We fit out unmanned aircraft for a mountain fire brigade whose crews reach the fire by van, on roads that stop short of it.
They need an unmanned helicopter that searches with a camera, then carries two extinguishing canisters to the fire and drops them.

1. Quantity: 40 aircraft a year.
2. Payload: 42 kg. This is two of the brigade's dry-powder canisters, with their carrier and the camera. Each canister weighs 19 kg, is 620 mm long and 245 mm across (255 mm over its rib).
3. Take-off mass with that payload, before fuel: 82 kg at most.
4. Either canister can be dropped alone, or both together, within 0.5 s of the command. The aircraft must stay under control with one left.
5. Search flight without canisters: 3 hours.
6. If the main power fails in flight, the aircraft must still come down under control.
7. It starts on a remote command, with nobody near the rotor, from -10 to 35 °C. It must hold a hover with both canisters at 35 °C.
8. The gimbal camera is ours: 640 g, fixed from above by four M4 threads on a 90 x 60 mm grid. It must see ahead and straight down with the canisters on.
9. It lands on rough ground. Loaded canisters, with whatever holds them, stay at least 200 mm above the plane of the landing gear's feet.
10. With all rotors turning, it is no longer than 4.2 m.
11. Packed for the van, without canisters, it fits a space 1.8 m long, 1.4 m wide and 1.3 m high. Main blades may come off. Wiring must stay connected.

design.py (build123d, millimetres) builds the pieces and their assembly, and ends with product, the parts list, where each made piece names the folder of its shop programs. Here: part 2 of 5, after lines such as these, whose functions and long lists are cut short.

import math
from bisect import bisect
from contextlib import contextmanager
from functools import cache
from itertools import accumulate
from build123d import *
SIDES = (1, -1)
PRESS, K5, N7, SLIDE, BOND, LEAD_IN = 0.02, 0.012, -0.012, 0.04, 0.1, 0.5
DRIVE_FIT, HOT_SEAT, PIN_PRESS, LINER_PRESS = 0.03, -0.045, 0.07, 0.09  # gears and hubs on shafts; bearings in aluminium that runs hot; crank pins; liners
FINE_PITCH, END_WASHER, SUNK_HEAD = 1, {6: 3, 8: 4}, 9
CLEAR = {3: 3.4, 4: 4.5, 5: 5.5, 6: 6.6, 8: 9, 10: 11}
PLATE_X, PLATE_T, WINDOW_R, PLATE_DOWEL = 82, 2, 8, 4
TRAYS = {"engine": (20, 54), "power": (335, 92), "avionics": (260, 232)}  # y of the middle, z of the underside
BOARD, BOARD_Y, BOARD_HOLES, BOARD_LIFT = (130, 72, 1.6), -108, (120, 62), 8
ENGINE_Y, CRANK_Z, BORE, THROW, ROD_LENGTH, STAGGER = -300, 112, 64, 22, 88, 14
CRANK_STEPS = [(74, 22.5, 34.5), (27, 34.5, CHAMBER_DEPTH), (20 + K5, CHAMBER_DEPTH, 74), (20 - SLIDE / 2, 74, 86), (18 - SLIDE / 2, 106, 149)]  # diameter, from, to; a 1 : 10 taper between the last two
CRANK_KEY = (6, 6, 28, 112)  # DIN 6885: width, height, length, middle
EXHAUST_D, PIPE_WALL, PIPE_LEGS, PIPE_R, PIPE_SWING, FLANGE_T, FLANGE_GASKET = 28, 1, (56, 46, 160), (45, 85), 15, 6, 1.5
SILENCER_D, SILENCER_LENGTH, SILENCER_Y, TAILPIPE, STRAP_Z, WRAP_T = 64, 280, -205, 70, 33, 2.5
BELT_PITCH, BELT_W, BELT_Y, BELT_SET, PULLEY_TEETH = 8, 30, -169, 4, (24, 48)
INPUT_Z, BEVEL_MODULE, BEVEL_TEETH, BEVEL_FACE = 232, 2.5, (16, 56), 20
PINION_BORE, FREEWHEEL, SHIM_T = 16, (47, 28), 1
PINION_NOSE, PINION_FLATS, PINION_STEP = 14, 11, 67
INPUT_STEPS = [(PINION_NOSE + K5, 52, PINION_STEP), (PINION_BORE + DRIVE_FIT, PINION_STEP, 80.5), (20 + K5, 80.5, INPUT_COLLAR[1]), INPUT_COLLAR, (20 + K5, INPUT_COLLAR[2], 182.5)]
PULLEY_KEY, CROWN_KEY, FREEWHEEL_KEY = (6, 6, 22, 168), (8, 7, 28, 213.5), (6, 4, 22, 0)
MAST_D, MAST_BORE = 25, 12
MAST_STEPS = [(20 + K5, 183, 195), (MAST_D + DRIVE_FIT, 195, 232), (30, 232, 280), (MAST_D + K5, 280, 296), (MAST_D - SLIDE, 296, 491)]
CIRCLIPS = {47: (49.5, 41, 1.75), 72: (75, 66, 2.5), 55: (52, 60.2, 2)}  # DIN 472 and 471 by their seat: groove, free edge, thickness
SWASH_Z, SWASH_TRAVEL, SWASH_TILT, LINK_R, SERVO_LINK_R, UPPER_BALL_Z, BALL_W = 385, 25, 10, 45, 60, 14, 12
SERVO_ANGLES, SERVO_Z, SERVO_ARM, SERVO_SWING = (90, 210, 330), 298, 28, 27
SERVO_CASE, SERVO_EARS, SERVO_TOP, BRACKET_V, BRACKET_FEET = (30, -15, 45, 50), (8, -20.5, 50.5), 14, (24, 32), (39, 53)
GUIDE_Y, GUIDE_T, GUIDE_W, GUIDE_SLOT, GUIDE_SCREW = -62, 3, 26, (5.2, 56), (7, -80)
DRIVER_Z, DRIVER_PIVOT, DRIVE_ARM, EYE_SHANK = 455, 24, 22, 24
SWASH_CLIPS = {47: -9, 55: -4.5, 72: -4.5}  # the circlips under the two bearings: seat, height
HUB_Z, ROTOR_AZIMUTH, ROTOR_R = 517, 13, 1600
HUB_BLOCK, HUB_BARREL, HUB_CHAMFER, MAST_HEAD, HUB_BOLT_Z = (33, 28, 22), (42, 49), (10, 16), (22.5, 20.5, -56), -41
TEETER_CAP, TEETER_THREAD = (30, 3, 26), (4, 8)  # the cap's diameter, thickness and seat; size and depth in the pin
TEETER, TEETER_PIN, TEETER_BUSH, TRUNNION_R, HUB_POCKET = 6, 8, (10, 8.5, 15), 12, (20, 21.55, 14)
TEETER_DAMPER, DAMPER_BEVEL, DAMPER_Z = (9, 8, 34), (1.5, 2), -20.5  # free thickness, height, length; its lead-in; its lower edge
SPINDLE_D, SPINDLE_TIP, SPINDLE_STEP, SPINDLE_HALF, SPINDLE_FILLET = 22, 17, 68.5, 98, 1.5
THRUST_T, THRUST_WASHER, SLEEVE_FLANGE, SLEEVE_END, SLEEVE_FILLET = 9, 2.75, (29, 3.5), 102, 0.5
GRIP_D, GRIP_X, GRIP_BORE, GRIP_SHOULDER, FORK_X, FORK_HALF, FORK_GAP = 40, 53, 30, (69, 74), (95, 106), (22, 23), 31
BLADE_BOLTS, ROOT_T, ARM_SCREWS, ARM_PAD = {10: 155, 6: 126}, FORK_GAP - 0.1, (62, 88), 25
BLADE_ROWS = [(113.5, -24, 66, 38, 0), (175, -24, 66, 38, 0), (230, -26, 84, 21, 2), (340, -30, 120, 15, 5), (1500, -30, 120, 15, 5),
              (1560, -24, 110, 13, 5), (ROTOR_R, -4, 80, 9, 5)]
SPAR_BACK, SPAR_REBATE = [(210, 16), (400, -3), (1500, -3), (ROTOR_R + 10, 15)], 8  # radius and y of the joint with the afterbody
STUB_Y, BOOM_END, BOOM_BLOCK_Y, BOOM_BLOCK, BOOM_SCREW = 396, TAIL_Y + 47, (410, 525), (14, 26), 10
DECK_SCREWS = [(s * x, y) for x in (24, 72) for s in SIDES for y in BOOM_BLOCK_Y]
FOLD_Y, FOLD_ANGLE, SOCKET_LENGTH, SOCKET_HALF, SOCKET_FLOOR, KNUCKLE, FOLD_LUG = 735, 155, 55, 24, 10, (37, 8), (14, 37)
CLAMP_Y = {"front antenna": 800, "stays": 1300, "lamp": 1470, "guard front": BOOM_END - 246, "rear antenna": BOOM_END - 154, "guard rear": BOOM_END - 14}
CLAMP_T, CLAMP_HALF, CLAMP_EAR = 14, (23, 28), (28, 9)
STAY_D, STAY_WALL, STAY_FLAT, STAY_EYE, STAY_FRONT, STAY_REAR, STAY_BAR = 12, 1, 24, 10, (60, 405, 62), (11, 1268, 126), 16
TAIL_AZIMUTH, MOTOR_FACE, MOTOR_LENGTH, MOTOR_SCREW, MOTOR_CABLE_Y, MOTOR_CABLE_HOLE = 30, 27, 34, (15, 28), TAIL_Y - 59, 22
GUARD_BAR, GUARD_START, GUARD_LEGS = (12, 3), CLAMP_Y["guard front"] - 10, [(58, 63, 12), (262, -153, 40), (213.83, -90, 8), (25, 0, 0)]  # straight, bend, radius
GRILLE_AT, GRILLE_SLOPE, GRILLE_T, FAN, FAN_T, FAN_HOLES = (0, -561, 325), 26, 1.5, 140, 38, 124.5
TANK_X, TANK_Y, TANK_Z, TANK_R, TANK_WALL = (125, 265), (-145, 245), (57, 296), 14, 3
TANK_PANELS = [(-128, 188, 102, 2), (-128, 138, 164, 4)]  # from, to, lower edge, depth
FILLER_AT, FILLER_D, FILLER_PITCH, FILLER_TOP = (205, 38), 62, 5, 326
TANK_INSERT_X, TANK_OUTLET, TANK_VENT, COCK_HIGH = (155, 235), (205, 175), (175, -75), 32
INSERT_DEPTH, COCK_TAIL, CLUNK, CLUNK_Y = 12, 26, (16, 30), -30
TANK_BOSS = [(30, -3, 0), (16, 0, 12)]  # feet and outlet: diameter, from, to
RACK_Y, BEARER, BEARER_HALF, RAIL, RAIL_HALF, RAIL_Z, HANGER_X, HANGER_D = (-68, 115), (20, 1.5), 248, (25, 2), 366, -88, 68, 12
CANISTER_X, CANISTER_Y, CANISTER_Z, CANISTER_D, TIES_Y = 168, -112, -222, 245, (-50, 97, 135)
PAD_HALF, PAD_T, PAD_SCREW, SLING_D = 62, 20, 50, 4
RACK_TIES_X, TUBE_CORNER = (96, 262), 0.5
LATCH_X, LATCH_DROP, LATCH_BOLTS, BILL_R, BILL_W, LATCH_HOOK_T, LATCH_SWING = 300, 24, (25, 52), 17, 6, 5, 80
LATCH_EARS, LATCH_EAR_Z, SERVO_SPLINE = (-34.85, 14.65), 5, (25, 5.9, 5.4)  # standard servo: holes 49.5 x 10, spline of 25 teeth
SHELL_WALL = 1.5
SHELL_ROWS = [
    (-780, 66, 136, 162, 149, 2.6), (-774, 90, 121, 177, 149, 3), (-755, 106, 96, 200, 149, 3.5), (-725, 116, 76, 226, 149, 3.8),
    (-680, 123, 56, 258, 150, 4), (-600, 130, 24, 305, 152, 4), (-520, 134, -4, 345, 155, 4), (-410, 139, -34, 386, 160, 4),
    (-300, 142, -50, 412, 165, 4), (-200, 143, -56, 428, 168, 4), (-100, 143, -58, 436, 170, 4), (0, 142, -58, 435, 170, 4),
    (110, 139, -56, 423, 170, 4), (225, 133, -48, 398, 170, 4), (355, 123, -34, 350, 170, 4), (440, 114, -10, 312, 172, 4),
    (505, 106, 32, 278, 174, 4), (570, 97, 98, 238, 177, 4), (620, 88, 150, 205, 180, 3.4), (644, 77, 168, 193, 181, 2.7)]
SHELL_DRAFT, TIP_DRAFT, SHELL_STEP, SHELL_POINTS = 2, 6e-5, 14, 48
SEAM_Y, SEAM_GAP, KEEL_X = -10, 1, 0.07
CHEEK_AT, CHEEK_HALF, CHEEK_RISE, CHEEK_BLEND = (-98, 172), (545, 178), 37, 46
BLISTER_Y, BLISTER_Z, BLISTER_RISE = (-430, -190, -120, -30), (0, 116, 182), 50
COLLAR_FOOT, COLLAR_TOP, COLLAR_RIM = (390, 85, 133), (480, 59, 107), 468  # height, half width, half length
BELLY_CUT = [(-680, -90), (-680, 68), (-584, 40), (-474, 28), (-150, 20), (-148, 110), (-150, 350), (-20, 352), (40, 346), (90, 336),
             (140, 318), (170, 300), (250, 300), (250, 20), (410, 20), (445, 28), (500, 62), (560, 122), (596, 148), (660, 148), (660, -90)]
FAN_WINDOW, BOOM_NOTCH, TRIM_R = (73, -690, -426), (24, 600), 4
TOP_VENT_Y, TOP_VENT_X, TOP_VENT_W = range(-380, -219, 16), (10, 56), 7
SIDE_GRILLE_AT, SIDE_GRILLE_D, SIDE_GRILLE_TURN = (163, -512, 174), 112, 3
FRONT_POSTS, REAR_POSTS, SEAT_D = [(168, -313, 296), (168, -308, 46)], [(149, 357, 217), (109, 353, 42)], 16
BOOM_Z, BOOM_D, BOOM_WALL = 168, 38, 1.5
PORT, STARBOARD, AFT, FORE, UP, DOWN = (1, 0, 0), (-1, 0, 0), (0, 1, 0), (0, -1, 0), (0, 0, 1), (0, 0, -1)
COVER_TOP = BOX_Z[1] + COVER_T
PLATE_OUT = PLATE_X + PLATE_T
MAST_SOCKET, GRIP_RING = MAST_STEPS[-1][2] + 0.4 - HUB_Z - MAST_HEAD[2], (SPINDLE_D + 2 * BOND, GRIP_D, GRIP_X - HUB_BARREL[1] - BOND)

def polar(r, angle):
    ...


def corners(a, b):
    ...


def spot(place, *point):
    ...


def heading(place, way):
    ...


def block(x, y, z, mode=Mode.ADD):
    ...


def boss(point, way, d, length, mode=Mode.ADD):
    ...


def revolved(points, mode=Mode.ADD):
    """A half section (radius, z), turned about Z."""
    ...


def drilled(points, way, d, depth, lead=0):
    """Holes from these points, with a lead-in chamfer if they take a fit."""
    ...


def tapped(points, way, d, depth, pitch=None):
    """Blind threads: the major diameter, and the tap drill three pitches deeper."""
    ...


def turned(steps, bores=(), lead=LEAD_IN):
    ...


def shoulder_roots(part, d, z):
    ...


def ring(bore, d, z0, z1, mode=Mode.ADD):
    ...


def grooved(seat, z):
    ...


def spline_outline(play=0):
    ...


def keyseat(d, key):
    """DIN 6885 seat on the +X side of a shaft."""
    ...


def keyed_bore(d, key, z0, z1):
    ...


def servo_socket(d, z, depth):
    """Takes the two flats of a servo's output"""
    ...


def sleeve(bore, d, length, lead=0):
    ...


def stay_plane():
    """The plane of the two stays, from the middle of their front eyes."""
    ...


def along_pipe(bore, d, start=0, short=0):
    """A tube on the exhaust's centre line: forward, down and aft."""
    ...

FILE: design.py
def make_input_shaft():
    with BuildPart() as shaft:
        turned(INPUT_STEPS)
        for s in SIDES:
            block((s * (PINION_FLATS - SLIDE) / 2, s * PINION_BORE), (-PINION_BORE, PINION_BORE), INPUT_STEPS[0][1:], Mode.SUBTRACT)
        keyseat(20, PULLEY_KEY)
        tapped([(0, 0, INPUT_STEPS[0][1])], UP, 6, 15)
        tapped([(0, 0, INPUT_STEPS[-1][2])], DOWN, 8, 18)
    return shaft.part


def make_seal_sleeve():
    return sleeve(20 + BOND / 2, 25, 17, LEAD_IN)


def make_mast():
    with BuildPart() as mast:
        turned(MAST_STEPS)
        drilled([(0, 0, MAST_STEPS[0][1])], UP, MAST_BORE, HUB_Z)
        keyseat(MAST_D, CROWN_KEY)
        drilled([(MAST_D, 0, HUB_Z + HUB_BOLT_Z)], STARBOARD, 8, 2 * MAST_D)
        drilled([(0, -MAST_D, DRIVER_Z)], AFT, 4.1, 2 * MAST_D)
    return mast.part


# ---------------------------------------------------------------- swashplate
def star(d, reach, angles):
    """A ring's outline with a lug at each angle."""
    with BuildSketch() as outline:
        Circle(d / 2)
        for angle in angles:
            Rectangle(reach, 10, rotation=angle, align=(Align.MIN, Align.CENTER))
        fillet(outline.vertices().filter_by(lambda v: math.hypot(v.X, v.Y) < d / 2 + 0.1 and abs(v.Y) > 1), 5.5)
    return outline.sketch


def make_rotating_ring():
    reach, angles = LINK_R - BALL_W / 2, (0, 90, 270)
    outline = star(60, reach, angles)
    with BuildPart() as part:
        extrude(Plane.XY.offset(UPPER_BALL_Z) * outline, 5, both=True)
        boss((0, 0, 4.5), UP, 60, 4.5)
        boss((0, 0, -13.5), UP, 55 - SLIDE, 18)  # bearing 6811
        chamfer(part.edges().group_by(Axis.Z)[0], LEAD_IN)
        drilled([(0, 0, -13.5)], UP, 47 - PRESS, 22.5, LEAD_IN)  # spherical bearing GE25
        for seat in (47, 55):
            grooved(seat, SWASH_CLIPS[seat])
        drilled([(0, 0, 0)], UP, 43, 20)
        for angle in angles:
            tapped([(*polar(reach, angle), UPPER_BALL_Z)], (*polar(-1, angle), 0), 4, 10)
    return part.part


def make_fixed_ring():
    reach = SERVO_LINK_R - BALL_W / 2
    outline = star(80, reach, (*SERVO_ANGLES, 270))
    with BuildPart() as part:
        extrude(Plane.XY.offset(-7) * outline, 11.5)
        boss((0, 0, -10), UP, 80, 3)
        boss((0, 0, 4.5), UP, 78, 2)
        drilled([(0, 0, -10)], UP, 72 + SLIDE, 14.5, LEAD_IN)  # bearing 6811
        drilled([(0, 0, 0)], UP, 68, 7)
        grooved(72, SWASH_CLIPS[72])
        for angle in SERVO_ANGLES:
            tapped([(*polar(reach, angle), 0)], (*polar(-1, angle), 0), 4, 10)
        drilled([(0, -reach, 0)], AFT, 5, 11)  # guide pin
    return part.part


def make_swash_guide():
    top = SWASH_Z + GUIDE_SLOT[1] / 2 + 6 - COVER_TOP
    with BuildPart() as guide:
        with BuildSketch(Plane.YZ) as side:
            Polygon((-26, 0), (0, 0), (0, top), (-GUIDE_T, top), (-GUIDE_T, GUIDE_T), (-26, GUIDE_T), align=None)
            fillet(side.vertices().sort_by_distance((-GUIDE_T, GUIDE_T))[0], 4)
            fillet(side.vertices().sort_by_distance((0, 0))[0], 4 + GUIDE_T)
        extrude(amount=GUIDE_W / 2, both=True)
        with BuildSketch(Plane.XZ):
            with Locations((0, SWASH_Z - COVER_TOP)):
                SlotOverall(GUIDE_SLOT[1], GUIDE_SLOT[0], rotation=90)
        extrude(amount=GUIDE_T, mode=Mode.SUBTRACT)
        drilled([(s * GUIDE_SCREW[0], GUIDE_SCREW[1] - GUIDE_Y, 0) for s in SIDES], UP, CLEAR[4], GUIDE_T)
    return guide.part


def servo_screws():
    return [(SERVO_LINK_R + SERVO_ARM + s * SERVO_EARS[0], SERVO_Z + z) for s in SIDES for z in SERVO_EARS[1:]]


def make_servo_bracket():
    wide, low, high, _ = SERVO_CASE
    shaft = SERVO_LINK_R + SERVO_ARM
    inner, outer, z0, z1 = shaft - wide / 2 - 3, shaft + wide / 2, SERVO_Z + low - 0.5, SERVO_Z + high + 0.5
    with BuildPart() as bracket:
        with BuildSketch(Plane.XZ.offset(-BRACKET_V[1])) as side:
            Polygon((32, COVER_TOP), (outer, COVER_TOP), (outer, z0), (inner, z0), (inner, z1), (outer, z1), (outer, z1 + 10),
                    (inner - 9, z1 + 10), (inner - 9, z0), (32, z0), align=None)
            fillet(side.vertices().filter_by(lambda v: 40 < v.X < shaft), 3.5)
        extrude(amount=BRACKET_V[1] - BRACKET_V[0])
        drilled([(u, BRACKET_V[0], z) for u, z in servo_screws()], AFT, 4, 8)
        drilled([(u, sum(BRACKET_V) / 2, COVER_TOP) for u in BRACKET_FEET], UP, CLEAR[4], 12)
    return bracket.part


def make_servo_arm():
    with BuildPart() as arm:
        with BuildSketch():
            Circle(10)
            with Locations((SERVO_ARM, 0)):
                Circle(5)
            Polygon((0, -10), (SERVO_ARM, -5), (SERVO_ARM, 5), (0, 10), align=None)
        extrude(amount=6)
        servo_socket(12, 6, 4)
        drilled([(0, 0, 0)], UP, CLEAR[4], 6)
        drilled([(SERVO_ARM, 0, 0)], UP, 4, 6)
    return arm.part


def make_swash_driver():
    with BuildPart() as driver:
        with BuildSketch() as plan:
            RectangleRounded(34, 34, 10)
            Rectangle(DRIVER_PIVOT, 8, align=(Align.MIN, Align.CENTER))
            fillet(plan.vertices().filter_by(lambda v: abs(v.X - 17) < 0.1 and abs(v.Y) < 5), 1.6)
        extrude(amount=5, both=True)
        boss((DRIVER_PIVOT, -4, 0), AFT, 10, 8)
        drilled([(0, 0, 5)], DOWN, MAST_D, 10, LEAD_IN)
        drilled([(0, -17, 0), (DRIVER_PIVOT, -17, 0)], AFT, 4.1, 34)
    return driver.part


def make_drive_arm():
    with BuildPart() as arm:
        with BuildSketch(Plane.XZ):
            with Locations((DRIVE_ARM / 2, 0)):
                SlotCenterToCenter(DRIVE_ARM, 10)
        extrude(amount=8, both=True)
        with BuildSketch():
            with Locations((0, 0), (DRIVE_ARM, 0)):
                RectangleRounded(16, 8.2, 2.2)
        extrude(amount=5, both=True, mode=Mode.SUBTRACT)
        drilled([(0, -8, 0), (DRIVE_ARM, -8, 0)], AFT, 4, 16)
    return arm.part


# ---------------------------------------------------------------- rotor: X along the span, from the spindle's middle
def make_mast_head():
    """Its two trunnions stand inside the hub, astride the spindle; its sloping shoulders are the teeter stops."""
    x, y, low = MAST_HEAD
    ahead, rise = polar(1, TEETER)
    stop = [(u, -(HUB_BLOCK[2] + u * rise) / ahead) for u in (x, TRUNNION_R)]
    half = [(x, low), *stop, (TRUNNION_R, 0)]
    with BuildPart() as head:
        with BuildSketch(Plane.XZ) as side:
            Polygon(*half, *[(-u, z) for u, z in half[::-1]], align=None)
            fillet(side.vertices().filter_by(lambda v: abs(v.X) < x - 1 and v.Y < -1), 3.2)
            Circle(TRUNNION_R)
        extrude(amount=y, both=True)
        with BuildSketch(Plane.YZ):
            RectangleRounded(SPINDLE_D + 1, SPINDLE_D + 4, 6.2)
        extrude(amount=x, both=True, mode=Mode.SUBTRACT)
        drilled([(0, 0, low)], UP, MAST_D, MAST_SOCKET, LEAD_IN)
        drilled([(x, 0, HUB_BOLT_Z)], STARBOARD, 8, 2 * x)
        for s in SIDES:
            drilled([(0, s * y, 0)], (0, -s, 0), TEETER_BUSH[0], y, 0.3)
    return head.part


def make_hub():
    """Teeters on the mast head, about the line through the pitch links' upper balls."""
    (x, y, z), (d, reach), (run, rise) = HUB_BLOCK, HUB_BARREL, HUB_CHAMFER
    with BuildPart() as hub:
        Box(2 * x, d + 1, 2 * z)
        with BuildSketch(Plane.XZ):
            Polygon((-x, z), (-x, rise - z), (run - x, -z), (x - run, -z), (x, rise - z), (x, z), align=None)
        extrude(amount=y, both=True)
        boss((-reach, 0, 0), PORT, d, 2 * reach)
        with BuildSketch(Plane.XY.offset(-z)):
            RectangleRounded(2 * HUB_POCKET[0], 2 * HUB_POCKET[1], 4.2)
        extrude(amount=z + HUB_POCKET[2], mode=Mode.SUBTRACT)
        for s in SIDES:
            drilled([(s * reach, 0, 0)], (-s, 0, 0), SPINDLE_D, reach, LEAD_IN)
            drilled([(0, s * y, 0)], (0, -s, 0), TEETER_CAP[0] + 3, y - TEETER_CAP[2])
            drilled([(0, s * TEETER_CAP[2], 0)], (0, -s, 0), TEETER_PIN, y, 0.3)
    return hub.part


def damper_section():
    (thick, high, _), (back, down) = TEETER_DAMPER, DAMPER_BEVEL
    return [(0, 0), (thick, 0), (thick, high - down), (thick - back, high), (0, high)]


def make_teeter_damper():
    """Squeezed by 1 mm between mast head and hub. The pair lets the rotor carry an off-centre load without reaching its stops"""
    with BuildPart() as damper:
        with BuildSketch():
            Polygon(*damper_section(), align=None)
        extrude(amount=TEETER_DAMPER[2] / 2, both=True)
    return damper.part


def teeter_pin_steps():
    return [(TEETER_PIN, 0.2 - TEETER_CAP[2], TEETER_CAP[2] - 0.2)]


def make_teeter_pin():
    with BuildPart() as pin:
        turned(teeter_pin_steps())
        for z, way in zip(teeter_pin_steps()[0][1:], (UP, DOWN)):
            tapped([(0, 0, z)], way, *TEETER_THREAD)
    return pin.part


def make_teeter_cap():
    d, thick, _ = TEETER_CAP
    with BuildPart() as cap:
        boss((0, 0, 0), UP, d, thick)
        drilled([(0, 0, thick)], DOWN, CLEAR[4], thick, (SUNK_HEAD - CLEAR[4]) / 2)  # ISO 10642 M4
    return cap.part


def spindle_steps(stock=0):
    tip = SPINDLE_TIP - K5 + 2 * stock
    return [(tip, -SPINDLE_HALF, -SPINDLE_STEP), (SPINDLE_D - K5 + 2 * stock, -SPINDLE_STEP, SPINDLE_STEP), (tip, SPINDLE_STEP, SPINDLE_HALF)]


def make_spindle():
    """Ties the two blades. The inner needles run on its hardened journals; a hover's 140 N m and 19 kN stress it to 185 MPa there."""
    with BuildPart() as spindle:
        turned(spindle_steps())
        fillet(shoulder_roots(spindle, SPINDLE_TIP, SPINDLE_STEP), SPINDLE_FILLET)
        drilled([(-SPINDLE_D, 0, 0)], PORT, TEETER_PIN, 2 * SPINDLE_D)
        for s in SIDES:
            tapped([(0, 0, s * SPINDLE_HALF)], (0, 0, -s), 10, 18.5)
    return spindle.part


def sleeve_steps(stock=0):
    start = GRIP_SHOULDER[1] + THRUST_T
    return [(SLEEVE_FLANGE[0], start - stock, start + SLEEVE_FLANGE[1]), (SPINDLE_D - K5 + 2 * stock, start + SLEEVE_FLANGE[1], SLEEVE_END)]


def sleeve_bores(stock=0):
    return [(SPINDLE_TIP - 2 * stock, sleeve_steps(stock)[0][1], SPINDLE_HALF), (CLEAR[10], SPINDLE_HALF, SLEEVE_END)]


def make_thrust_sleeve():
    """Caps the spindle: its flange backs the whole thrust bearing, and the outer needles run on its neck."""
    with BuildPart() as cap:
        turned(sleeve_steps(), sleeve_bores())
        fillet(shoulder_roots(cap, SPINDLE_D, sleeve_steps()[0][2]) + shoulder_roots(cap, SPINDLE_TIP, SPINDLE_HALF), SLEEVE_FILLET)
    return cap.part


def make_grip_ring():
    return sleeve(*GRIP_RING, LEAD_IN)


def fork_outline(start):
    with BuildSketch() as plan:
        Polygon((start, -FORK_HALF[0]), (BLADE_BOLTS[6], -FORK_HALF[0]), (BLADE_BOLTS[10], -17), (BLADE_BOLTS[10], 17),
                (BLADE_BOLTS[6], FORK_HALF[0]), (start, FORK_HALF[0]), align=None)
        with Locations((BLADE_BOLTS[10], 0)):
            Circle(17)
    return plan.sketch


def blade_holes():
    for d, x in BLADE_BOLTS.items():
        drilled([(x, 0, -FORK_GAP)], UP, d, 2 * FORK_GAP)


def make_blade_grip():
    outline = fork_outline(FORK_X[0])
    with BuildPart() as grip:
        extrude(outline, FORK_HALF[1], both=True)
        with BuildSketch(Plane.XZ):
            with Locations((FORK_X[1] + 50, 0)):
                RectangleRounded(100, FORK_GAP, 5.5)
        extrude(amount=FORK_HALF[0], both=True, mode=Mode.SUBTRACT)
        boss((GRIP_X, 0, 0), PORT, GRIP_D, FORK_X[0] - GRIP_X)
        with BuildSketch(Plane.YZ.offset(ARM_SCREWS[0] - 7)) as pad:  # seat of the pitch arm
            Circle(GRIP_D / 2)
            Rectangle(ARM_PAD, 14, align=(Align.MAX, Align.CENTER))
            fillet(pad.vertices().filter_by(lambda v: -ARM_PAD + 1 < v.X < 0), 5.5)
        extrude(amount=FORK_X[0] - ARM_SCREWS[0] + 7)
        drilled([(GRIP_X, 0, 0)], PORT, GRIP_BORE + SLIDE, GRIP_SHOULDER[0] - GRIP_X, LEAD_IN)  # bearing NK 22/16
        drilled([(FORK_X[1] + 10, 0, 0)], STARBOARD, GRIP_BORE + SLIDE, FORK_X[1] + 10 - GRIP_SHOULDER[1])  # bearings 81103 and NK 22/16
        drilled([(GRIP_X, 0, 0)], PORT, SPINDLE_TIP + 2, 30)
        drilled([(x, -ARM_PAD, 0) for x in ARM_SCREWS], AFT, 5, 13)
        blade_holes()
    return grip.part


def make_pitch_arm():
    end, knee, tip = FORK_X[0] - 1, ARM_SCREWS[0] - 10, LINK_R - BALL_W / 2
    with BuildPart() as arm:
        with BuildSketch() as plan:
            Polygon((end, -ARM_PAD), (knee, -ARM_PAD), (42, 6 - tip), (-7, 6 - tip), (-7, -tip), (44, -tip), (knee + 2, -ARM_PAD - 7), (end, -ARM_PAD - 7), align=None)
            fillet(plan.vertices().filter_by(lambda v: 0 < v.X < end - 1), 10)
        extrude(amount=7, both=True)
        with BuildSketch(Plane.XZ):
            Circle(5.5)
            Polygon((0, -5.5), (knee, -7), (end, -7), (end, 7), (knee, 7), (0, 5.5), align=None)
        extrude(amount=LINK_R, mode=Mode.INTERSECT)
        drilled([(x, -ARM_PAD, 0) for x in ARM_SCREWS], FORE, CLEAR[5], 7)
        drilled([(0, -tip, 0)], AFT, 4, 6)
    return arm.part


def aerofoil(x, nose, chord, thick, incidence):
    """A symmetric NACA four-digit section with a trailing edge of 1.2 mm."""
    spots = [(1 - math.cos(math.pi * k / 10)) / 2 for k in range(11)]
    half = [(nose + chord * s, 5 * thick * (0.2969 * s**0.5 - 0.126 * s - 0.3516 * s**2 + 0.2843 * s**3 - 0.1036 * s**4) + 0.6 * s) for s in spots]
    points = [Vector(x, y, z).rotate(Axis.X, -incidence) for y, z in half[::-1] + [(y, -z) for y, z in half[1:]]]
    return Face(Wire([Edge.make_spline(points), Edge.make_line(points[-1], points[0])]))


def afterbody_plan(side):
    """What the afterbody takes of the blade's upper or lower half: the upper half laps over the spar."""
    (start, _), (end, _) = SPAR_BACK[0], SPAR_BACK[-1]
    with BuildSketch() as plan:
        Polygon(*[(x, y - side * SPAR_REBATE / 2) for x, y in SPAR_BACK], (end, 110), (start, 110), align=None)
        fillet(plan.vertices().sort_by_distance((0, 0))[0], 8)
    return plan.sketch


def blade_part(mode):
    plans = {side: afterbody_plan(side) for side in SIDES}
    with BuildPart() as room:
        for side, plan in plans.items():
            extrude(plan, ROOT_T, (0, 0, side))
    with BuildPart() as blade:
        loft([aerofoil(*row) for row in BLADE_ROWS], ruled=True)
        block((0, ROTOR_R + 1), (-100, 100), (-ROOT_T / 2, ROOT_T / 2), Mode.INTERSECT)
        blade_holes()
        add(room.part, mode=mode)
    return blade.part


def make_blade_spar():
    """Root and leading edge in one: it carries the pull to the bolts, is stiff in torsion, and balances the section at 26 % of its chord."""
    return blade_part(Mode.SUBTRACT)


def make_main_blade():
    """The light afterbody. Its bond carries only its own pull and air load, under 1 MPa."""
    return blade_part(Mode.INTERSECT)


# ---------------------------------------------------------------- tail: Y along the boom's axis
def make_boom_block():
    thick, half = BOOM_BLOCK
    with BuildPart() as part:
        with BuildSketch(Plane.XZ):
            Rectangle(2 * PLATE_X, 2 * half)
            with GridLocations(92, 1, 2, 1):
                RectangleRounded(30, 2 * half - 12, 7, mode=Mode.SUBTRACT)
        extrude(amount=thick / 2, both=True)
        drilled([(0, thick / 2, 0)], FORE, BOOM_D + BOND, thick, LEAD_IN)
        for s in SIDES:
            tapped([(s * PLATE_X, 0, z * BOOM_SCREW) for z in SIDES], (-s, 0, 0), 5, 12)
            drilled([(s * PLATE_X, 0, 0)], (-s, 0, 0), PLATE_DOWEL, 14, 0.3)
        tapped([(x, 0, half) for x, _ in DECK_SCREWS[::2]], DOWN, 5, 9.5)
    return part.part


def make_boom_deck():
    """Ties the two blocks, so that the tail's side thrust reaches the side plates in their own plane."""
    middle = sum(BOOM_BLOCK_Y) / 2
    with BuildPart() as deck:
        with BuildSketch():
            with Locations((0, middle)):
                RectangleRounded(2 * PLATE_X - 2, BOOM_BLOCK_Y[1] - BOOM_BLOCK_Y[0] + 20, 5)
                Circle(30, mode=Mode.SUBTRACT)
            with Locations(*DECK_SCREWS):
                Circle(CLEAR[5] / 2, mode=Mode.SUBTRACT)
        extrude(amount=PLATE_T)
    return deck.part


def make_boom_stub():
    return sleeve(BOOM_D - 2 * BOOM_WALL, BOOM_D, FOLD_Y - SOCKET_FLOOR - STUB_Y)


def make_boom():
    start = FOLD_Y + SOCKET_FLOOR
    with BuildPart() as boom:
        ring(BOOM_D - 2 * BOOM_WALL, BOOM_D, 0, BOOM_END - start)
        drilled([(0, 0, MOTOR_CABLE_Y - start)], STARBOARD, MOTOR_CABLE_HOLE, BOOM_D)  # motor cable
    return boom.part

def fold_socket(way, knuckles, lug_hole):
    """Half of the folding joint, with its seating face on y = 0."""
    (x, r), (lug, high) = KNUCKLE, FOLD_LUG
    with BuildPart() as socket:
        with BuildSketch(Plane.XZ):
            RectangleRounded(2 * SOCKET_HALF, 2 * SOCKET_HALF, 2)
        extrude(amount=-way * SOCKET_LENGTH)
        with BuildSketch(Plane.XZ) as flange:
            RectangleRounded(2 * SOCKET_HALF, 2 * SOCKET_HALF, 2)
            with Locations((0, high / 2)):
                SlotCenterToCenter(high, 20, rotation=90)
            for low, top in knuckles:
                with Locations((0, (low + top) / 2)):
                    Rectangle(2 * (x + r), top - low)
            fillet(flange.vertices().filter_by(lambda v: abs(max(abs(v.X), abs(v.Y)) - SOCKET_HALF) < 0.1 and min(abs(v.X), abs(v.Y)) < 19), 2.8)
        extrude(amount=-way * lug)
        for low, top in knuckles:
            with BuildSketch(Plane.XY.offset(low)):
                with GridLocations(2 * x, 1, 2, 1):
                    RectangleRounded(2 * r, 2 * r, r / 2)
            extrude(amount=top - low)
        drilled([(0, way * SOCKET_LENGTH, 0)], (0, -way, 0), BOOM_D + BOND, SOCKET_LENGTH - SOCKET_FLOOR, LEAD_IN)
        drilled([(0, 0, 0)], (0, way, 0), 30, SOCKET_FLOOR)
        drilled([(s * x, 0, -SOCKET_HALF) for s in SIDES], UP, 6.1, 2 * SOCKET_HALF)
        drilled([(0, 0, high)], (0, way, 0), lug_hole, lug)
        if way < 0:
            drilled([(0, 8 - SOCKET_LENGTH, -SOCKET_HALF)], UP, 5, 8)  # whip antenna
    return socket.part


def make_front_socket():
    return fold_socket(-1, [(-18, -8), (8, 18)], 6)


def make_rear_socket():
    return fold_socket(1, [(-7.95, 7.95)], CLEAR[6])


def make_boom_clamp():
    (x, z), (ear, high) = CLAMP_HALF, CLAMP_EAR
    with BuildPart() as clamp:
        with BuildSketch(Plane.XZ) as face:
            Circle(x)
            Rectangle(16, 2 * z)
            Rectangle(ear + 5, 2 * high, align=(Align.MIN, Align.CENTER))
            fillet(face.vertices().filter_by(lambda v: math.hypot(v.X, v.Y) < x + 0.1), 3.2)
            Circle(BOOM_D / 2, mode=Mode.SUBTRACT)
            Rectangle(2 * ear, 3.2, align=(Align.MIN, Align.CENTER), mode=Mode.SUBTRACT)
        extrude(amount=CLAMP_T / 2, both=True)
        drilled([(0, 0, -z)], UP, 5, 2 * z)
        drilled([(ear, 0, high)], DOWN, CLEAR[4], high)
        drilled([(ear, 0, -high)], UP, 4, high)
    return clamp.part


def make_motor_mount():
    with BuildPart() as mount:
        with BuildSketch(Plane.XZ) as face:
            Circle(BOOM_D / 2 + 3)
            with Locations((2.5 - MOTOR_FACE, 0)):
                Rectangle(5, 2 * MOTOR_SCREW[1] + 14)
            Rectangle(MOTOR_FACE, 30, align=(Align.MAX, Align.CENTER))
            fillet(face.vertices().filter_by(lambda v: abs(abs(v.Y) - 15) < 0.1), 3.5)
        extrude(amount=24, both=True)
        drilled([(0, -24, 0)], AFT, BOOM_D + BOND, 48, LEAD_IN)
        drilled([(-MOTOR_FACE, y, z) for y, z in corners(*MOTOR_SCREW)], PORT, CLEAR[4], 5)
    return mount.part


def make_stay():
    length, width = math.dist(STAY_FRONT, STAY_REAR), math.pi * (STAY_D - STAY_WALL) / 2 + STAY_WALL
    flat, taper = STAY_FLAT - STAY_EYE, 1.2 * STAY_D
    with BuildPart() as stay:
        boss((flat + taper, 0, 0), PORT, STAY_D, length - 2 * (flat + taper))
        boss((flat + taper, 0, 0), PORT, STAY_D - 2 * STAY_WALL, length - 2 * (flat + taper), Mode.SUBTRACT)
        for eye, way in ((0, 1), (length, -1)):  # ends pressed flat
            with BuildSketch(Plane.YZ.offset(eye + way * flat)) as shut:
                Rectangle(width, 2 * STAY_WALL)
            with BuildSketch(Plane.YZ.offset(eye + way * (flat + taper))):
                Circle(STAY_D / 2)
            loft()
            extrude(shut.sketch, -way * STAY_FLAT)
            drilled([(eye, 0, -STAY_D)], UP, CLEAR[5], 2 * STAY_D)
    return stay.part


def make_stay_bar():
    with BuildPart() as bar:
        Box(2 * PLATE_X, STAY_BAR, STAY_BAR)
        for s in SIDES:
            drilled([(s * STAY_FRONT[0], 0, -STAY_BAR / 2)], UP, 5, STAY_BAR)
            tapped([(s * PLATE_X, 0, 0)], (-s, 0, 0), 6, 11.5)
    return bar.part


def make_stay_yoke():
    """In the airframe's frame: level on top, and in the stays' plane underneath."""
    reach, top, clamp = math.dist(STAY_FRONT[1:], STAY_REAR[1:]), BOOM_Z - CLAMP_HALF[1], CLAMP_Y["stays"]
    a, b = (spot(stay_plane(), 0, reach + s, STAY_WALL) for s in (-10, 14))
    with BuildPart() as yoke:
        with BuildSketch(Plane.YZ):
            Polygon((a.Y, a.Z), (b.Y, b.Z), (clamp + 10, b.Z), (clamp + 10, top), (a.Y, top), align=None)
        extrude(amount=20, both=True)
        drilled([spot(stay_plane(), s * STAY_REAR[0], reach, 0) for s in SIDES], heading(stay_plane(), UP), 5, 20)
        drilled([(0, clamp, top)], DOWN, CLEAR[5], 20)
    return yoke.part


def make_tail_guard():
    here, way = Vector(0, 0, 0), Vector(AFT)
    with BuildPart() as guard:
        for straight, angle, radius in GUARD_LEGS:
            here += way * straight
            with BuildSketch(Plane(here, x_dir=PORT, z_dir=way)) as section:
                Rectangle(*GUARD_BAR)
            extrude(amount=-straight)
            if angle:
                about = Vector(STARBOARD if angle > 0 else PORT)
                axis = Axis(here + about.cross(way) * radius, about)
                revolve(section.sketch, axis, abs(angle))
                here, way = axis.position + (here - axis.position).rotate(Axis.X, -angle), way.rotate(Axis.X, -angle)
        drilled([(0, CLAMP_Y[end] - GUARD_START, -GUARD_BAR[1]) for end in ("guard front", "guard rear")], UP, CLEAR[5], 2 * GUARD_BAR[1])
    return guard.part


# ---------------------------------------------------------------- rack
def bearer_holes():
    return [(s * x, CLEAR[6], HANGER_D + 0.5) for s in SIDES for x in (HANGER_X, *TANK_INSERT_X)]


def sling_x():
    return CANISTER_X - (CANISTER_D + SLING_D) / 2


def rail_holes():
    sunk_screws = [CANISTER_X - PAD_SCREW, CANISTER_X + PAD_SCREW, *(LATCH_X + x for x in LATCH_BOLTS)]
    holes = [(x, 9.5, CLEAR[5]) for x in sunk_screws] + [(sling_x(), CLEAR[5], CLEAR[5]), (HANGER_X, CLEAR[6], 11)]
    return [(s * x, upper, lower) for s in SIDES for x, upper, lower in holes]


def square_tube(size, wall, half, holes):
    """Holes: place, size in the upper wall, size in the lower one. The larger lets a head or hanger through."""
    with BuildPart() as tube:
        with BuildSketch(Plane.YZ):
            RectangleRounded(size, size, TUBE_CORNER)
            Rectangle(size - 2 * wall, size - 2 * wall, mode=Mode.SUBTRACT)
        extrude(amount=half, both=True)
        for x, upper, lower in holes:
            drilled([(x, 0, 0)], UP, upper, size)
            drilled([(x, 0, 0)], DOWN, lower, size)
    return tube.part


def make_tank_bearer():
    return square_tube(*BEARER, BEARER_HALF, bearer_holes())


def make_rack_rail():
    return square_tube(*RAIL, RAIL_HALF, rail_holes())


def hanger_steps():
    return [(HANGER_D, RAIL_Z + RAIL[0], TRAYS["engine"][1] - BEARER[1])]


def make_rack_hanger():
    with BuildPart() as hanger:
        turned(hanger_steps())
        for z, way in zip(hanger_steps()[0][1:], (UP, DOWN)):
            tapped([(0, 0, z)], way, 6, 17)
    return hanger.part


def make_sway_pad():
    with BuildPart() as pad:
        with BuildSketch(Plane.XZ):
            Rectangle(2 * PAD_HALF, 26, align=(Align.CENTER, Align.MAX))
            with Locations((0, CANISTER_Z - RAIL_Z)):
                Circle(CANISTER_D / 2, mode=Mode.SUBTRACT)
        extrude(amount=PAD_T / 2, both=True)
        tapped([(s * PAD_SCREW, 0, 0) for s in SIDES], DOWN, 5, 12)
    return pad.part


def make_latch_body():
    """About the hook's pivot, X outboard."""
    with BuildPart() as body:
        with BuildSketch(Plane.XZ):
            Polygon((-8, -7), (-3.2, -7), (-3.2, LATCH_DROP - 3.5), (6.5, LATCH_DROP - 3.5), (6.5, LATCH_DROP - 10), (60, LATCH_DROP - 10),
                    (60, LATCH_DROP), (-8, LATCH_DROP), align=None)
        extrude(amount=9, both=True)
        block((6.5, 11.5), (LATCH_EARS[0] - 5, LATCH_EARS[1] + 5), (-9, LATCH_DROP))
        fillet(body.edges().filter_by(Axis.Z).filter_by(lambda e: abs(abs(e.center().Y) - 9) < 0.1 and 6 < e.center().X < 12), 3.2)
        block((6.5, 11.5), (-30.6, 10.4), (-9, 10.5), Mode.SUBTRACT)  # standard servo, 40.4 x 20
        drilled([(6.5, y, s * LATCH_EAR_Z) for y in LATCH_EARS for s in SIDES], PORT, 3, 5)
        drilled([(-8, 0, 0)], PORT, 5.6, 5)  # the hook screw's head runs here
        drilled([(x, 0, LATCH_DROP) for x in LATCH_BOLTS], DOWN, 5, 10)
    return body.part


def make_release_hook(broached=True):
    """The bill is an arc about the pivot, so the sling's pull gives the servo no torque. It yields at 880 N; a sling's leg pulls with 300 at most."""
    with BuildPart() as hook:
        with BuildSketch() as side:
            Circle(BILL_R + BILL_W / 2)
            Circle(BILL_R - BILL_W / 2, mode=Mode.SUBTRACT)
            Polygon((0, 0), polar(40, -130), (40, -40), (40, 4), (0, 4), align=None, mode=Mode.INTERSECT)
            Rectangle(BILL_R, 8, align=(Align.MIN, Align.CENTER))
            Circle(6)
            fillet(side.vertices().filter_by(lambda v: 0 < v.X < BILL_R - 1 and abs(abs(v.Y) - 4) < 0.01 and (v.Y < 0 or v.X < 6)), 2.2)
            if broached:
                Polygon(*spline_outline(SLIDE), align=None, mode=Mode.SUBTRACT)  # servo spline 25T
            else:
                Circle(SERVO_SPLINE[2] / 2, mode=Mode.SUBTRACT)
        extrude(amount=LATCH_HOOK_T / 2, both=True)
    return hook.part


# ---------------------------------------------------------------- shell
def ease(t):
    t = min(max(t, 0), 1)
    return t * t * (3 - 2 * t)


def swell(y, z):
    """How far the cheek and the blister over the cylinder head stand out of the shell's side."""
    u, v = (y - CHEEK_AT[0]) / CHEEK_HALF[0], math.hypot((z - CHEEK_AT[1]) / CHEEK_HALF[1], 0.1)
    inside = (1.03 - u * u - v**1.5) / math.hypot(2 * u / CHEEK_HALF[0], 1.5 * v**0.5 / CHEEK_HALF[1])
    (y0, y1, y2, y3), (z0, z1, z2) = BLISTER_Y, BLISTER_Z
    blister = ease((y - y0) / (y1 - y0)) * ease((y3 - y) / (y3 - y2)) * ease((z - z0) / (z1 - z0)) * ease((z2 - z) / (z2 - z1))
    return CHEEK_RISE * ease(inside / CHEEK_BLEND + 0.2) + BLISTER_RISE * blister


def even_rows(rows):
    """Rows at even steps, on curves that pass through the given ones without overshoot."""
    steps = [math.hypot(b[0] - a[0], max(abs(v - u) for u, v in zip(a[1:4], b[1:4]))) for a, b in zip(rows, rows[1:])]
    rates = [[(v - u) / h for u, v in zip(a, b)] for a, b, h in zip(rows, rows[1:], steps)]
    slopes = [rates[0], *([2 * p * q / (p + q) if p * q > 0 else 0 for p, q in zip(a, b)] for a, b in zip(rates, rates[1:])), rates[-1]]
    run, out = [0, *accumulate(steps)], []
    count = round(run[-1] / SHELL_STEP)
    for i in range(count + 1):
        k = min(bisect(run, run[-1] * i / count) - 1, len(steps) - 1)
        h, t = steps[k], (run[-1] * i / count - run[k]) / steps[k]
        out.append([(1 + 2 * t) * (1 - t) ** 2 * a + t * (1 - t) ** 2 * h * p + t * t * (3 - 2 * t) * b + t * t * (t - 1) * h * q
                    for a, b, p, q in zip(rows[k], rows[k + 1], slopes[k], slopes[k + 1])])
    return out


def shell_section(y, half, bottom, top, mid, fullness):
    """Points of the port half of one section, from the crown to the keel."""
    fine = []
    for k in range(801):
        turn = math.pi * ease(k / 800)
        out, up = abs(math.sin(turn)) ** (2 / fullness) * (0 < k < 800), math.cos(turn)
        high = (top - mid if up > 0 else mid - bottom) - math.tan(math.radians(SHELL_DRAFT)) * half * out
        fine.append(complex(half * out, mid + math.copysign(high * abs(up) ** (2 / fullness), up)))
    run, points = [0, *accumulate(math.hypot((b - a).real / half, 2.5 * (b - a).imag / (top - bottom)) for a, b in zip(fine, fine[1:]))], []
    for k in range(SHELL_POINTS + 1):
        i = min(bisect(run, run[-1] * k / SHELL_POINTS) - 1, 799)
        p = fine[i] + (fine[i + 1] - fine[i]) * (run[-1] * k / SHELL_POINTS - run[i]) / (run[i + 1] - run[i])
        points.append(Vector(p.real + swell(y, p.imag) * ease(2 * p.real / half - 0.8), y, p.imag))
    return points


@cache
def shell_grid(wall):
    """The sections of the outside or, with a wall, of the inside."""
    if not wall:
        return [shell_section(*row) for row in even_rows(SHELL_ROWS)]
    outside, inside = shell_grid(0), []
    for fore, row, aft in zip(outside[:1] + outside, outside, outside[1:] + outside[-1:]):
        inside.append([])
        for k, (above, p, below) in enumerate(zip(row[:1] + row, row, row[1:] + row[-1:])):
            along = aft[k] - fore[k]
            sink = along.cross(below - above).normalized() * wall
            if row is fore or row is aft:  # under the flat tips
                sink += along * ((wall if row is fore else -wall) - sink.Y) / along.Y
            inside[-1].append(p + (sink.X * (0 < k < SHELL_POINTS), sink.Y, sink.Z))
    return inside


def shell_wire(points, flat):
    """A closed section; it leans toward the mast, so that the tips have draft."""
    points = [Vector(p.X, (points[0] if flat else p).Y * (1 - p.X * TIP_DRAFT), p.Z) for p in points]
    return Wire([Edge.make_spline(points, parameters=list(range(len(points)))), Edge.make_line(points[-1], points[0])])


def side_grille_plane():
    return Plane(SIDE_GRILLE_AT, x_dir=(0, 0, 1), z_dir=(*polar(1, -SIDE_GRILLE_TURN), 0))


@cache
def shell_body(nose, wall=0, past=0):
    """The port half of the nose or tail shell as a solid; with a wall, the room inside it; past: beyond seam and collar."""
    sections = [s for s in shell_grid(wall) if (s[0].Y < SEAM_Y + 65 if nose else s[0].Y > SEAM_Y - 65)]
    seats = [(Plane(p, z_dir=PORT), SEAT_D, 18) for p in (FRONT_POSTS if nose else REAR_POSTS)] + [(side_grille_plane(), SIDE_GRILLE_D + 4, 45)] * nose
    with BuildPart() as body:
        for z, half, long in (COLLAR_FOOT, COLLAR_TOP):
            with BuildSketch(Plane.XY.offset(z)):
                SlotOverall(2 * (long - wall), 2 * (half - wall), rotation=90)
                split(bisect_by=Plane.YZ)
        loft()
        add(Solid.make_loft([shell_wire(s, s is sections[0] or s is sections[-1]) for s in sections]), clean=False)
        add([Solid.make_cone((d + wall) / 2, (d + wall) / 2 + flare, 30, seat.offset(-wall)) for seat, d, flare in seats], mode=Mode.SUBTRACT, clean=False)
        dimples = body.faces().filter_by(GeomType.CONE).filter_by(lambda f: f.center().X > PLATE_OUT)
        fillet(dimples.edges().filter_by(GeomType.BSPLINE), 4 - wall)
        end = SEAM_Y + past if nose else SEAM_Y + SEAM_GAP - past
        block((KEEL_X - past, 300), sorted((end, -900 if nose else 900)), (-100, COLLAR_RIM + past), Mode.INTERSECT)
    return body.part


@cache
def shell_blank(nose):
    """The half as formed: its outside and inside, closed by their rims."""
    faces, rims = [], {}
    for body in (shell_body(nose), shell_body(nose, SHELL_WALL)):
        for face in body.faces():
            at = face.center() if face.geom_type == GeomType.PLANE else Vector(1, 99, 0)
            rim = "keel" if abs(at.X - KEEL_X) < 0.01 else "seam" if abs(at.Y - SEAM_Y) < 2 * SEAM_GAP else "collar" if at.Z > COLLAR_RIM - 0.01 else None
            (rims.setdefault(rim, []) if rim else faces).append(face)
    return Solid(Shell(faces + [f for outer, inner in rims.values() for f in outer.cut(inner).faces()])).fix()


def shell_top_cuts(nose):
    """What is routed from above: fan window and vent slots, or the boom's notch."""
    with BuildSketch() as cuts:
        if nose:
            half, front, rear = FAN_WINDOW
            with Locations((0, (front + rear) / 2)):
                RectangleRounded(2 * half, rear - front, TRIM_R)
            with Locations(*[(sum(TOP_VENT_X) / 2, y) for y in TOP_VENT_Y]):
                SlotOverall(TOP_VENT_X[1] - TOP_VENT_X[0], TOP_VENT_W)
        else:
            with Locations((0, BOOM_NOTCH[1] + 40)):
                RectangleRounded(2 * BOOM_NOTCH[0], 80, 3 * TRIM_R)
    return cuts.sketch


def shell_side_cuts(nose):
    """What is routed from the side: open belly, tank window and the round air inlet."""
    with BuildSketch() as cuts:
        Polygon(*BELLY_CUT[::-1], align=None)
        fillet(cuts.vertices(), 2 * TRIM_R + 3)
        if nose:
            with Locations(SIDE_GRILLE_AT[1:]):
                Circle(SIDE_GRILLE_D / 2 - 6)
    return cuts.sketch


@cache
def shell_half(nose):
    cuts = [*extrude(Plane.YZ.offset(-5) * shell_side_cuts(nose), 300, dir=PORT).solids(),
            *extrude(Plane.XY.offset(140) * shell_top_cuts(nose), 320, dir=UP).solids(),
            *[Solid.make_cylinder(CLEAR[5] / 2, 8, Plane((x - 4, y, z), z_dir=PORT)) for x, y, z in (FRONT_POSTS if nose else REAR_POSTS)]]
    blank = shell_blank(nose)
    with BuildPart() as shell:
        add(blank, clean=False)
        add(cuts, mode=Mode.SUBTRACT, clean=False)
    return shell.part


def make_nose_shell_port():
    return shell_half(True)


def make_nose_shell_starboard():
    return mirror(shell_half(True), Plane.YZ)


def make_tail_shell_port():
    return shell_half(False)


def make_tail_shell_starboard():
    return mirror(shell_half(False), Plane.YZ)


def make_side_grille():
    with BuildPart() as grille:
        with BuildSketch():
            Circle(SIDE_GRILLE_D / 2)
            with Locations(*[p for p in HexLocations(3.5, 19, 17).local_locations if p.position.length < SIDE_GRILLE_D / 2 - 8]):
                Circle(2.75, mode=Mode.SUBTRACT)
        extrude(amount=1)
    return grille.part


def fan_screws():
    return [(x, y + end * FAN / 2) for end in SIDES for x, y in corners(FAN_HOLES / 2, FAN_HOLES / 2)]


def make_top_grille():
    """Two ring guards with crossed spokes, cut from one sheet."""
    with BuildSketch() as slots:
        for r in range(66, 12, -9):
            Circle(r)
            Circle(r - 6.5, mode=Mode.SUBTRACT)
        for angle in (45, -45):
            Rectangle(FAN, 3, rotation=angle, mode=Mode.SUBTRACT)
    with BuildPart() as grille:
        with BuildSketch():
            RectangleRounded(FAN + 2, 2 * FAN + 4, 5)
            with GridLocations(1, FAN, 1, 2):
                add(slots.sketch, mode=Mode.SUBTRACT)
            with Locations(*fan_screws()):
                Circle(CLEAR[4] / 2, mode=Mode.SUBTRACT)
        extrude(amount=GRILLE_T)
    return grille.part


# ---------------------------------------------------------------- tanks
def filler_thread(start, turns, play=0):
    """Solids of the coarse moulded thread, from this depth under the neck's rim upward."""
    r, path = FILLER_D / 2, Edge.make_helix(FILLER_PITCH, FILLER_PITCH / 2, FILLER_D / 2)
    section = Face(Wire.make_polygon([(r + u, 0, s * (v + play)) for u, v, s in ((-0.5, 1.5, -1), (1.5 + play, 0.4, -1), (1.5 + play, 0.4, 1), (-0.5, 1.5, 1))]))
    half_turn = Solid.sweep(section, path, is_frenet=True)
    return [Pos(0, 0, k * FILLER_PITCH / 2 - start) * Rot(0, 0, 90 + 180 * k) * half_turn for k in range(round(2 * turns))]


def tank_feet(side=1):
    return [(side * x, y, TANK_Z[0]) for x in TANK_INSERT_X for y in RACK_Y]


def tank_body(wall=0, neck=0, side=1):
    """The port tank as moulded, or the starboard one before it is mirrored; with a wall, the room inside."""
    with BuildPart() as tank:
        block(*[(a + wall, b - wall) for a, b in (TANK_X, TANK_Y, TANK_Z)])
        fillet(tank.edges(), TANK_R - wall)
        for front, rear, low, depth in TANK_PANELS:  # stiffening steps
            for sink, spread in ((depth + wall, wall / 2), (-1, depth + 1 + 1.5 * wall)):
                with BuildSketch(Plane.YZ.offset(TANK_X[1] - sink)):
                    with Locations(((front + rear) / 2, low + 150)):
                        RectangleRounded(rear - front + 2 * spread - 4 * depth, 300 + 2 * spread, 6 + spread)
            loft(mode=Mode.SUBTRACT)
        boss((*FILLER_AT, TANK_Z[1] - 10), UP, FILLER_D - 2 * wall, FILLER_TOP - TANK_Z[1] + 10 + neck)
        if wall:
            fillet(tank.faces().filter_by(Plane.XY).sort_by()[-2].inner_wires().edges(), wall)
        else:
            add([Pos(*FILLER_AT, FILLER_TOP) * (ridge if side > 0 else ridge.mirror(Plane.YZ)) for ridge in filler_thread(3 * FILLER_PITCH, 2)])
    return tank.part


def tank_holes():
    """Place, direction and size of the holes for feet, outlet and vent."""
    return [(place, UP, TANK_BOSS[1][0]) for place in (*tank_feet(), (*TANK_OUTLET, TANK_Z[0]))] + [((*TANK_VENT, TANK_Z[1]), DOWN, 9)]


def make_tank_port(side=1):
    outside, room = tank_body(side=side), tank_body(TANK_WALL, 1)
    with BuildPart() as tank:
        add(outside)
        add(room, mode=Mode.SUBTRACT)
        for place, way, d in tank_holes():
            drilled([place], way, d, 2 * TANK_WALL)
    return tank.part


def make_tank_starboard():
    return mirror(make_tank_port(-1), Plane.YZ)


# ---------------------------------------------------------------- standard parts
CAP_HEAD = {3: (5.5, 2.5), 4: (7, 3), 5: (8.5, 4), 6: (10, 5), 8: (13, 6), 10: (16, 8)}  # ISO 4762: head, key
BUTTON_HEAD = {4: (7.6, 2.2, 2.5), 5: (9.5, 2.75, 3)}  # ISO 7380: head, height, key
LOCK_NUT = {4: (7, 5), 5: (8, 6.2), 6: (10, 7), 8: (13, 9.2), 10: (16, 11.4)}  # ISO 10511: flats, height
WASHERS = {3: (3.2, 7, 0.5), 6: (6.4, 12, 1.6), 8: (8.4, 16, 1.6), 10: (10.5, 20, 2)}  # ISO 7089
FITTED_BOLTS = {6: (46, 57), 8: (45, 59), 10: (46, 62)}  # plain shank, length
BEARINGS = {"6004": (20, 42, 12), "6204": (20, 47, 14), "6205": (25, 52, 15), "32004": (20, 42, 15), "6811": (55, 72, 9)}  # C3 play in N7 seats, C4 in the engine


def hexagon(flats, z0, z1, mode=Mode.ADD):
    with BuildSketch(Plane.XY.offset(z0)) as face:
        RegularPolygon(flats / 2, 6, major_radius=False)
    extrude(face.sketch, z1 - z0, mode=mode)


def make_cap_screw(d, length):
    head, key = CAP_HEAD[d]
    with BuildPart() as screw:
        turned([(d, -length, 0), (head, 0, d)], lead=d / 12)
        hexagon(key, 0.45 * d, d, Mode.SUBTRACT)
    return screw.part


def make_fitted_bolt(d, shank, length):
    """The plain shank runs through all that it joins; the thread begins in the washer."""
    head, key = CAP_HEAD[d]
    with BuildPart() as bolt:
        turned([(d, -length, -shank), (d - SLIDE / 2, -shank, 0), (head, 0, d)], lead=d / 12)
        hexagon(key, 0.45 * d, d, Mode.SUBTRACT)
    return bolt.part


def make_countersunk_screw():
    with BuildPart() as screw:
        revolved([(0, -10), (2, -10), (2, -2.48), (4.48, 0), (0, 0)])
        hexagon(2.5, -1.8, 0, Mode.SUBTRACT)
    return screw.part


def make_hexagon_screw():
    with BuildPart() as screw:
        boss((0, 0, 0), DOWN, 5, 16)
        hexagon(8, 0, 3.5)
    return screw.part


def make_circlip(seat):
    """As it lies in its groove, under z = 0."""
    *sizes, thick = CIRCLIPS[seat]
    with BuildPart() as clip:
        ring(*sorted(sizes), -thick, 0)
        block((0, seat), (-3, 3), (-thick, 0), Mode.SUBTRACT)
        drilled([(sum(sizes) / 4 - 0.5, s * 5.5, 0) for s in SIDES], DOWN, 2, thick)
    return clip.part


def make_button_screw(d, length):
    head, high, key = BUTTON_HEAD[d]
    with BuildPart() as screw:
        revolved([(0, -length), (d / 2, -length), (d / 2, 0), (head / 2, 0), (head / 2, 0.15 * high), (0.4 * head, 0.65 * high), (0.22 * head, high), (0, high)])
        hexagon(key, 0.4 * high, high, Mode.SUBTRACT)
    return screw.part


def make_flange_screw():
    with BuildPart() as screw:
        revolved([(0, -16), (3, -16), (3, 0), (6.8, 0), (6.8, 1.2), (5, 1.2), (4, 2.4), (2.6, 3.3), (0, 3.3)])
        hexagon(4, 1.2, 3.3, Mode.SUBTRACT)
    return screw.part


def make_lock_nut(d):
    flats, high = LOCK_NUT[d]
    with BuildPart() as nut:
        hexagon(flats, 0, 0.75 * high)
        boss((0, 0, 0), UP, 0.92 * flats, high)
        drilled([(0, 0, 0)], UP, d, high)
    return nut.part


def make_jam_nut(d):
    with BuildPart() as nut:
        hexagon(LOCK_NUT[d][0], 0, d / 2)
        drilled([(0, 0, 0)], UP, d, d / 2)
    return nut.part


def stepped(*steps, bore=0, lead=0.3):
    """A bought round part: diameter, from, to."""
    with BuildPart() as part:
        turned(steps, [(bore, steps[0][1], steps[-1][2])] * bool(bore), lead)
    return part.part


def make_bearing_ring(size, outer):
    bore, d, width = BEARINGS[size]
    race = bore + 0.32 * (d - bore)
    return sleeve(race + 0.1, d, width, 0.3) if outer else sleeve(bore, race, width, 0.3)


def make_shaft_seal(shaft):
    with BuildPart() as seal:
        revolved([(shaft / 2, 0), (21, 0), (21, 7), (19, 7), (19, 2), (shaft / 2 + 2, 2), (shaft / 2 + 2, 5), (shaft / 2, 5)])
    return seal.part


def make_o_ring(middle, cord):
    with BuildPart() as part:
        Torus(middle / 2, cord / 2)
    return part.part


def make_key(key):
    with BuildPart() as part:
        with BuildSketch():
            SlotOverall(key[2], key[0])
        extrude(amount=key[1])
    return part.part


def make_standoff():
    with BuildPart() as part:
        hexagon(5.5, 0, BOARD_LIFT)
        drilled([(0, 0, 0)], UP, 3, BOARD_LIFT)
    return part.part


def make_panel_nut(d, flats):
    with BuildPart() as part:
        hexagon(flats, 0, 2.5)
        drilled([(0, 0, 0)], UP, d, 2.5)
    return part.part


def make_master_switch():
    with BuildPart() as switch:
        turned([(12, -20, -10), (22, -10, 0), (40, 0, 24)], lead=0.3)
        block((-3, 3), (-10, 10), (-34, -20))  # key
        for s in SIDES:
            boss((6, s * 11, 24), UP, 8, 6)
    return switch.part


def make_exhaust_wrap():
    """From the flange's screws to the silencer. It passes the hood at about 24 mm."""
    return along_pipe(EXHAUST_D, EXHAUST_D + 2 * WRAP_T, FLANGE_T + 6, 38)


def make_hex_fitting(thread, length, stem, high, bore=0):
    """Plugs, valves, nipples and the breather."""
    with BuildPart() as part:
        turned([(thread, -length, 0), (stem, 0, high)], lead=0.3)
        hexagon(thread + 4, 0, 5)
        if bore:
            drilled([(0, 0, -length)], UP, bore, length + high)
    return part.part


def make_tank_fitting():
    return stepped((10.6, -TANK_WALL - 3, -TANK_WALL - 0.1), (9.6, -TANK_WALL - 0.1, 0), (16, 0, 5), (7, 5, 20), bore=4)


def make_tank_insert():
    """Closed toward the fuel. Its welded flange seals, and holds 5 kN; a full tank at 4 g sideways pulls on it with 0.3 kN."""
    with BuildPart() as part:
        turned(TANK_BOSS, lead=0.3)
        drilled([(0, 0, TANK_BOSS[0][1])], UP, 6, INSERT_DEPTH)
    return part.part


def make_fuel_cock():
    with BuildPart() as cock:
        turned([(6, -COCK_TAIL, -10), (10, -10, 0), (12, 0, 18), (7, 18, COCK_HIGH)], lead=0.3)
        hexagon(14, 0, 5)
        boss((0, 0, 11), PORT, 8, 10)
        block((10, 12), (-3, 3), (7, 28))  # lever
        drilled([(0, 0, -COCK_TAIL)], UP, 4, COCK_TAIL + COCK_HIGH)
    return cock.part


def make_filler_cap():
    with BuildPart() as cap:
        with BuildSketch(Plane.XY.offset(-20)):
            Circle(38)
            with PolarLocations(39, 24):
                Circle(3, mode=Mode.SUBTRACT)
        extrude(amount=25)
        drilled([(0, 0, -20)], UP, FILLER_D + 0.6, 20)
        add(filler_thread(5 * FILLER_PITCH, 4.5, 0.3), mode=Mode.SUBTRACT)
    return cap.part


# ---------------------------------------------------------------- bought drive parts
def bevel_teeth(teeth, mate, phase):
    """Straight teeth on a cone with its apex at the origin, opening along +Z. Gives the root cone's toe and heel."""
    cone, far = math.atan2(teeth, mate), BEVEL_MODULE * math.hypot(teeth, mate) / 2
    pitch, angle = BEVEL_MODULE * teeth / 2 / math.cos(cone), math.radians(20)
    flank = []
    for r in (pitch - 1.5 * BEVEL_MODULE, pitch - 0.2 * BEVEL_MODULE, pitch + 0.95 * BEVEL_MODULE):
        roll = math.acos(min(1, pitch * math.cos(angle) / r))
        half = (math.pi * BEVEL_MODULE / 4 - 0.08) / pitch + math.tan(angle) - angle - math.tan(roll) + roll
        flank.append((r * math.cos(half) - pitch, r * math.sin(half)))
    along, out = Vector(math.sin(cone), 0, math.cos(cone)), Vector(math.cos(cone), 0, -math.sin(cone))
    faces, roots = [], []
    for size in (1 - BEVEL_FACE / far, 1):
        a, b = ([(along * far + out * u + Vector(0, s * v, 0)) * size for u, v in flank] for s in SIDES)
        faces.append(Face(Wire([Edge.make_three_point_arc(*a), Edge.make_line(a[2], b[2]), Edge.make_three_point_arc(*b[::-1]), Edge.make_line(b[0], a[0])])))
        roots.append([(p.X, p.Z) for p in ((along * far - out * k * BEVEL_MODULE) * size for k in (1.25, 2.6))])
    tooth = loft(faces, ruled=True, mode=Mode.PRIVATE)
    return [Rot(0, 0, phase + 360 * k / teeth) * tooth for k in range(teeth)], *roots


def make_crown_gear():
    with BuildPart() as gear:
        teeth, toe, heel = bevel_teeth(*BEVEL_TEETH[::-1], 180 / BEVEL_TEETH[1] + ROTOR_AZIMUTH)
        revolved([(0, 0), (20, 0), (20, 23), (toe[1][0], 23), toe[1], toe[0], *heel, (heel[1][0] - 3, 28), (20, 28), (20, 35), (13.4, 35), (13.4, 37), (0, 37)])
        add(teeth)
        keyed_bore(MAST_D, CROWN_KEY, 0, 37)
    return gear.part


def make_bevel_pinion():
    """Pressed on, and driven by two flats, which leave a whole rim under its teeth."""
    with BuildPart() as gear:
        teeth, toe, heel = bevel_teeth(*BEVEL_TEETH, 0)
        revolved([(0, 51.5), (toe[0][0], 51.5), *heel, (13, 72), (13, 80), (0, 80)])
        add(teeth)
        with BuildSketch():
            Circle(PINION_NOSE / 2)
            Rectangle(PINION_FLATS, PINION_BORE, mode=Mode.INTERSECT)
        extrude(amount=PINION_STEP, mode=Mode.SUBTRACT)
        drilled([(0, 0, PINION_STEP - LEAD_IN)], UP, PINION_BORE, BEVEL_FACE)
    return gear.part


def pulley_r(teeth):
    """HTD 8M: the tips lie 0.686 under the pitch line."""
    return BELT_PITCH * teeth / (2 * math.pi) - 0.686


def toothed_rim(teeth, z0, z1):
    with BuildSketch(Plane.XY.offset(z0)) as face:
        Circle(pulley_r(teeth))
        with PolarLocations(pulley_r(teeth) - 0.9, teeth):
            Circle(2.6, mode=Mode.SUBTRACT)
    extrude(face.sketch, z1 - z0)


def make_large_pulley():
    """The freewheel lies between its shoulder and a circlip."""
    d, half = FREEWHEEL[0], FREEWHEEL[1] / 2
    with BuildPart() as pulley:
        toothed_rim(PULLEY_TEETH[1], -17, 17)
        for s in SIDES:
            ring(60, 104, s * 3, s * 17, Mode.SUBTRACT)
        boss((0, 0, -20), UP, 60, 3)
        keyed_bore(d + HOT_SEAT, FREEWHEEL_KEY, -20, half)
        drilled([(0, 0, half)], UP, d - 6, 3)
        grooved(d, -half)
        drilled([(*polar(41, a), -17) for a in range(0, 360, 60)], UP, 18, 34)
    return pulley.part


def make_freewheel():
    d, half = FREEWHEEL[0], FREEWHEEL[1] / 2
    with BuildPart() as part:
        turned([(d, -half, half)])
        keyseat(d, FREEWHEEL_KEY)
        keyed_bore(20, PULLEY_KEY, -half, half)
    return part.part


def make_belt():
    span = INPUT_Z - CRANK_Z
    lean = math.degrees(math.asin((pulley_r(PULLEY_TEETH[1]) - pulley_r(PULLEY_TEETH[0])) / span))
    with BuildPart() as belt:
        with BuildSketch():
            for back, mode in ((2.4, Mode.ADD), (0.02, Mode.SUBTRACT)):
                r0, r1 = (pulley_r(t) + back for t in PULLEY_TEETH)
                (x0, y0), (x1, y1) = polar(r0, 90 + lean), polar(r1, 90 + lean)
                with BuildLine():
                    ThreePointArc((x0, y0), (-r0, 0), (x0, -y0))
                    Line((x0, -y0), (span + x1, -y1))
                    ThreePointArc((span + x1, -y1), (span + r1, 0), (span + x1, y1))
                    Line((span + x1, y1), (x0, y0))
                make_face(mode=mode)
        extrude(amount=BELT_W / 2, both=True)
    return belt.part

def crank_seat():
    """The end screw draws the hub tight on the crank's taper, which holds the reversing torque; the key clocks it."""
    (large, _, start), (small, end, tip) = CRANK_STEPS[-2:]
    keyed_bore(18, CRANK_KEY, start, tip + 1)
    revolved([(0, start), ((large - DRIVE_FIT) / 2, start), ((small - DRIVE_FIT) / 2, end), (0, end)], Mode.SUBTRACT)
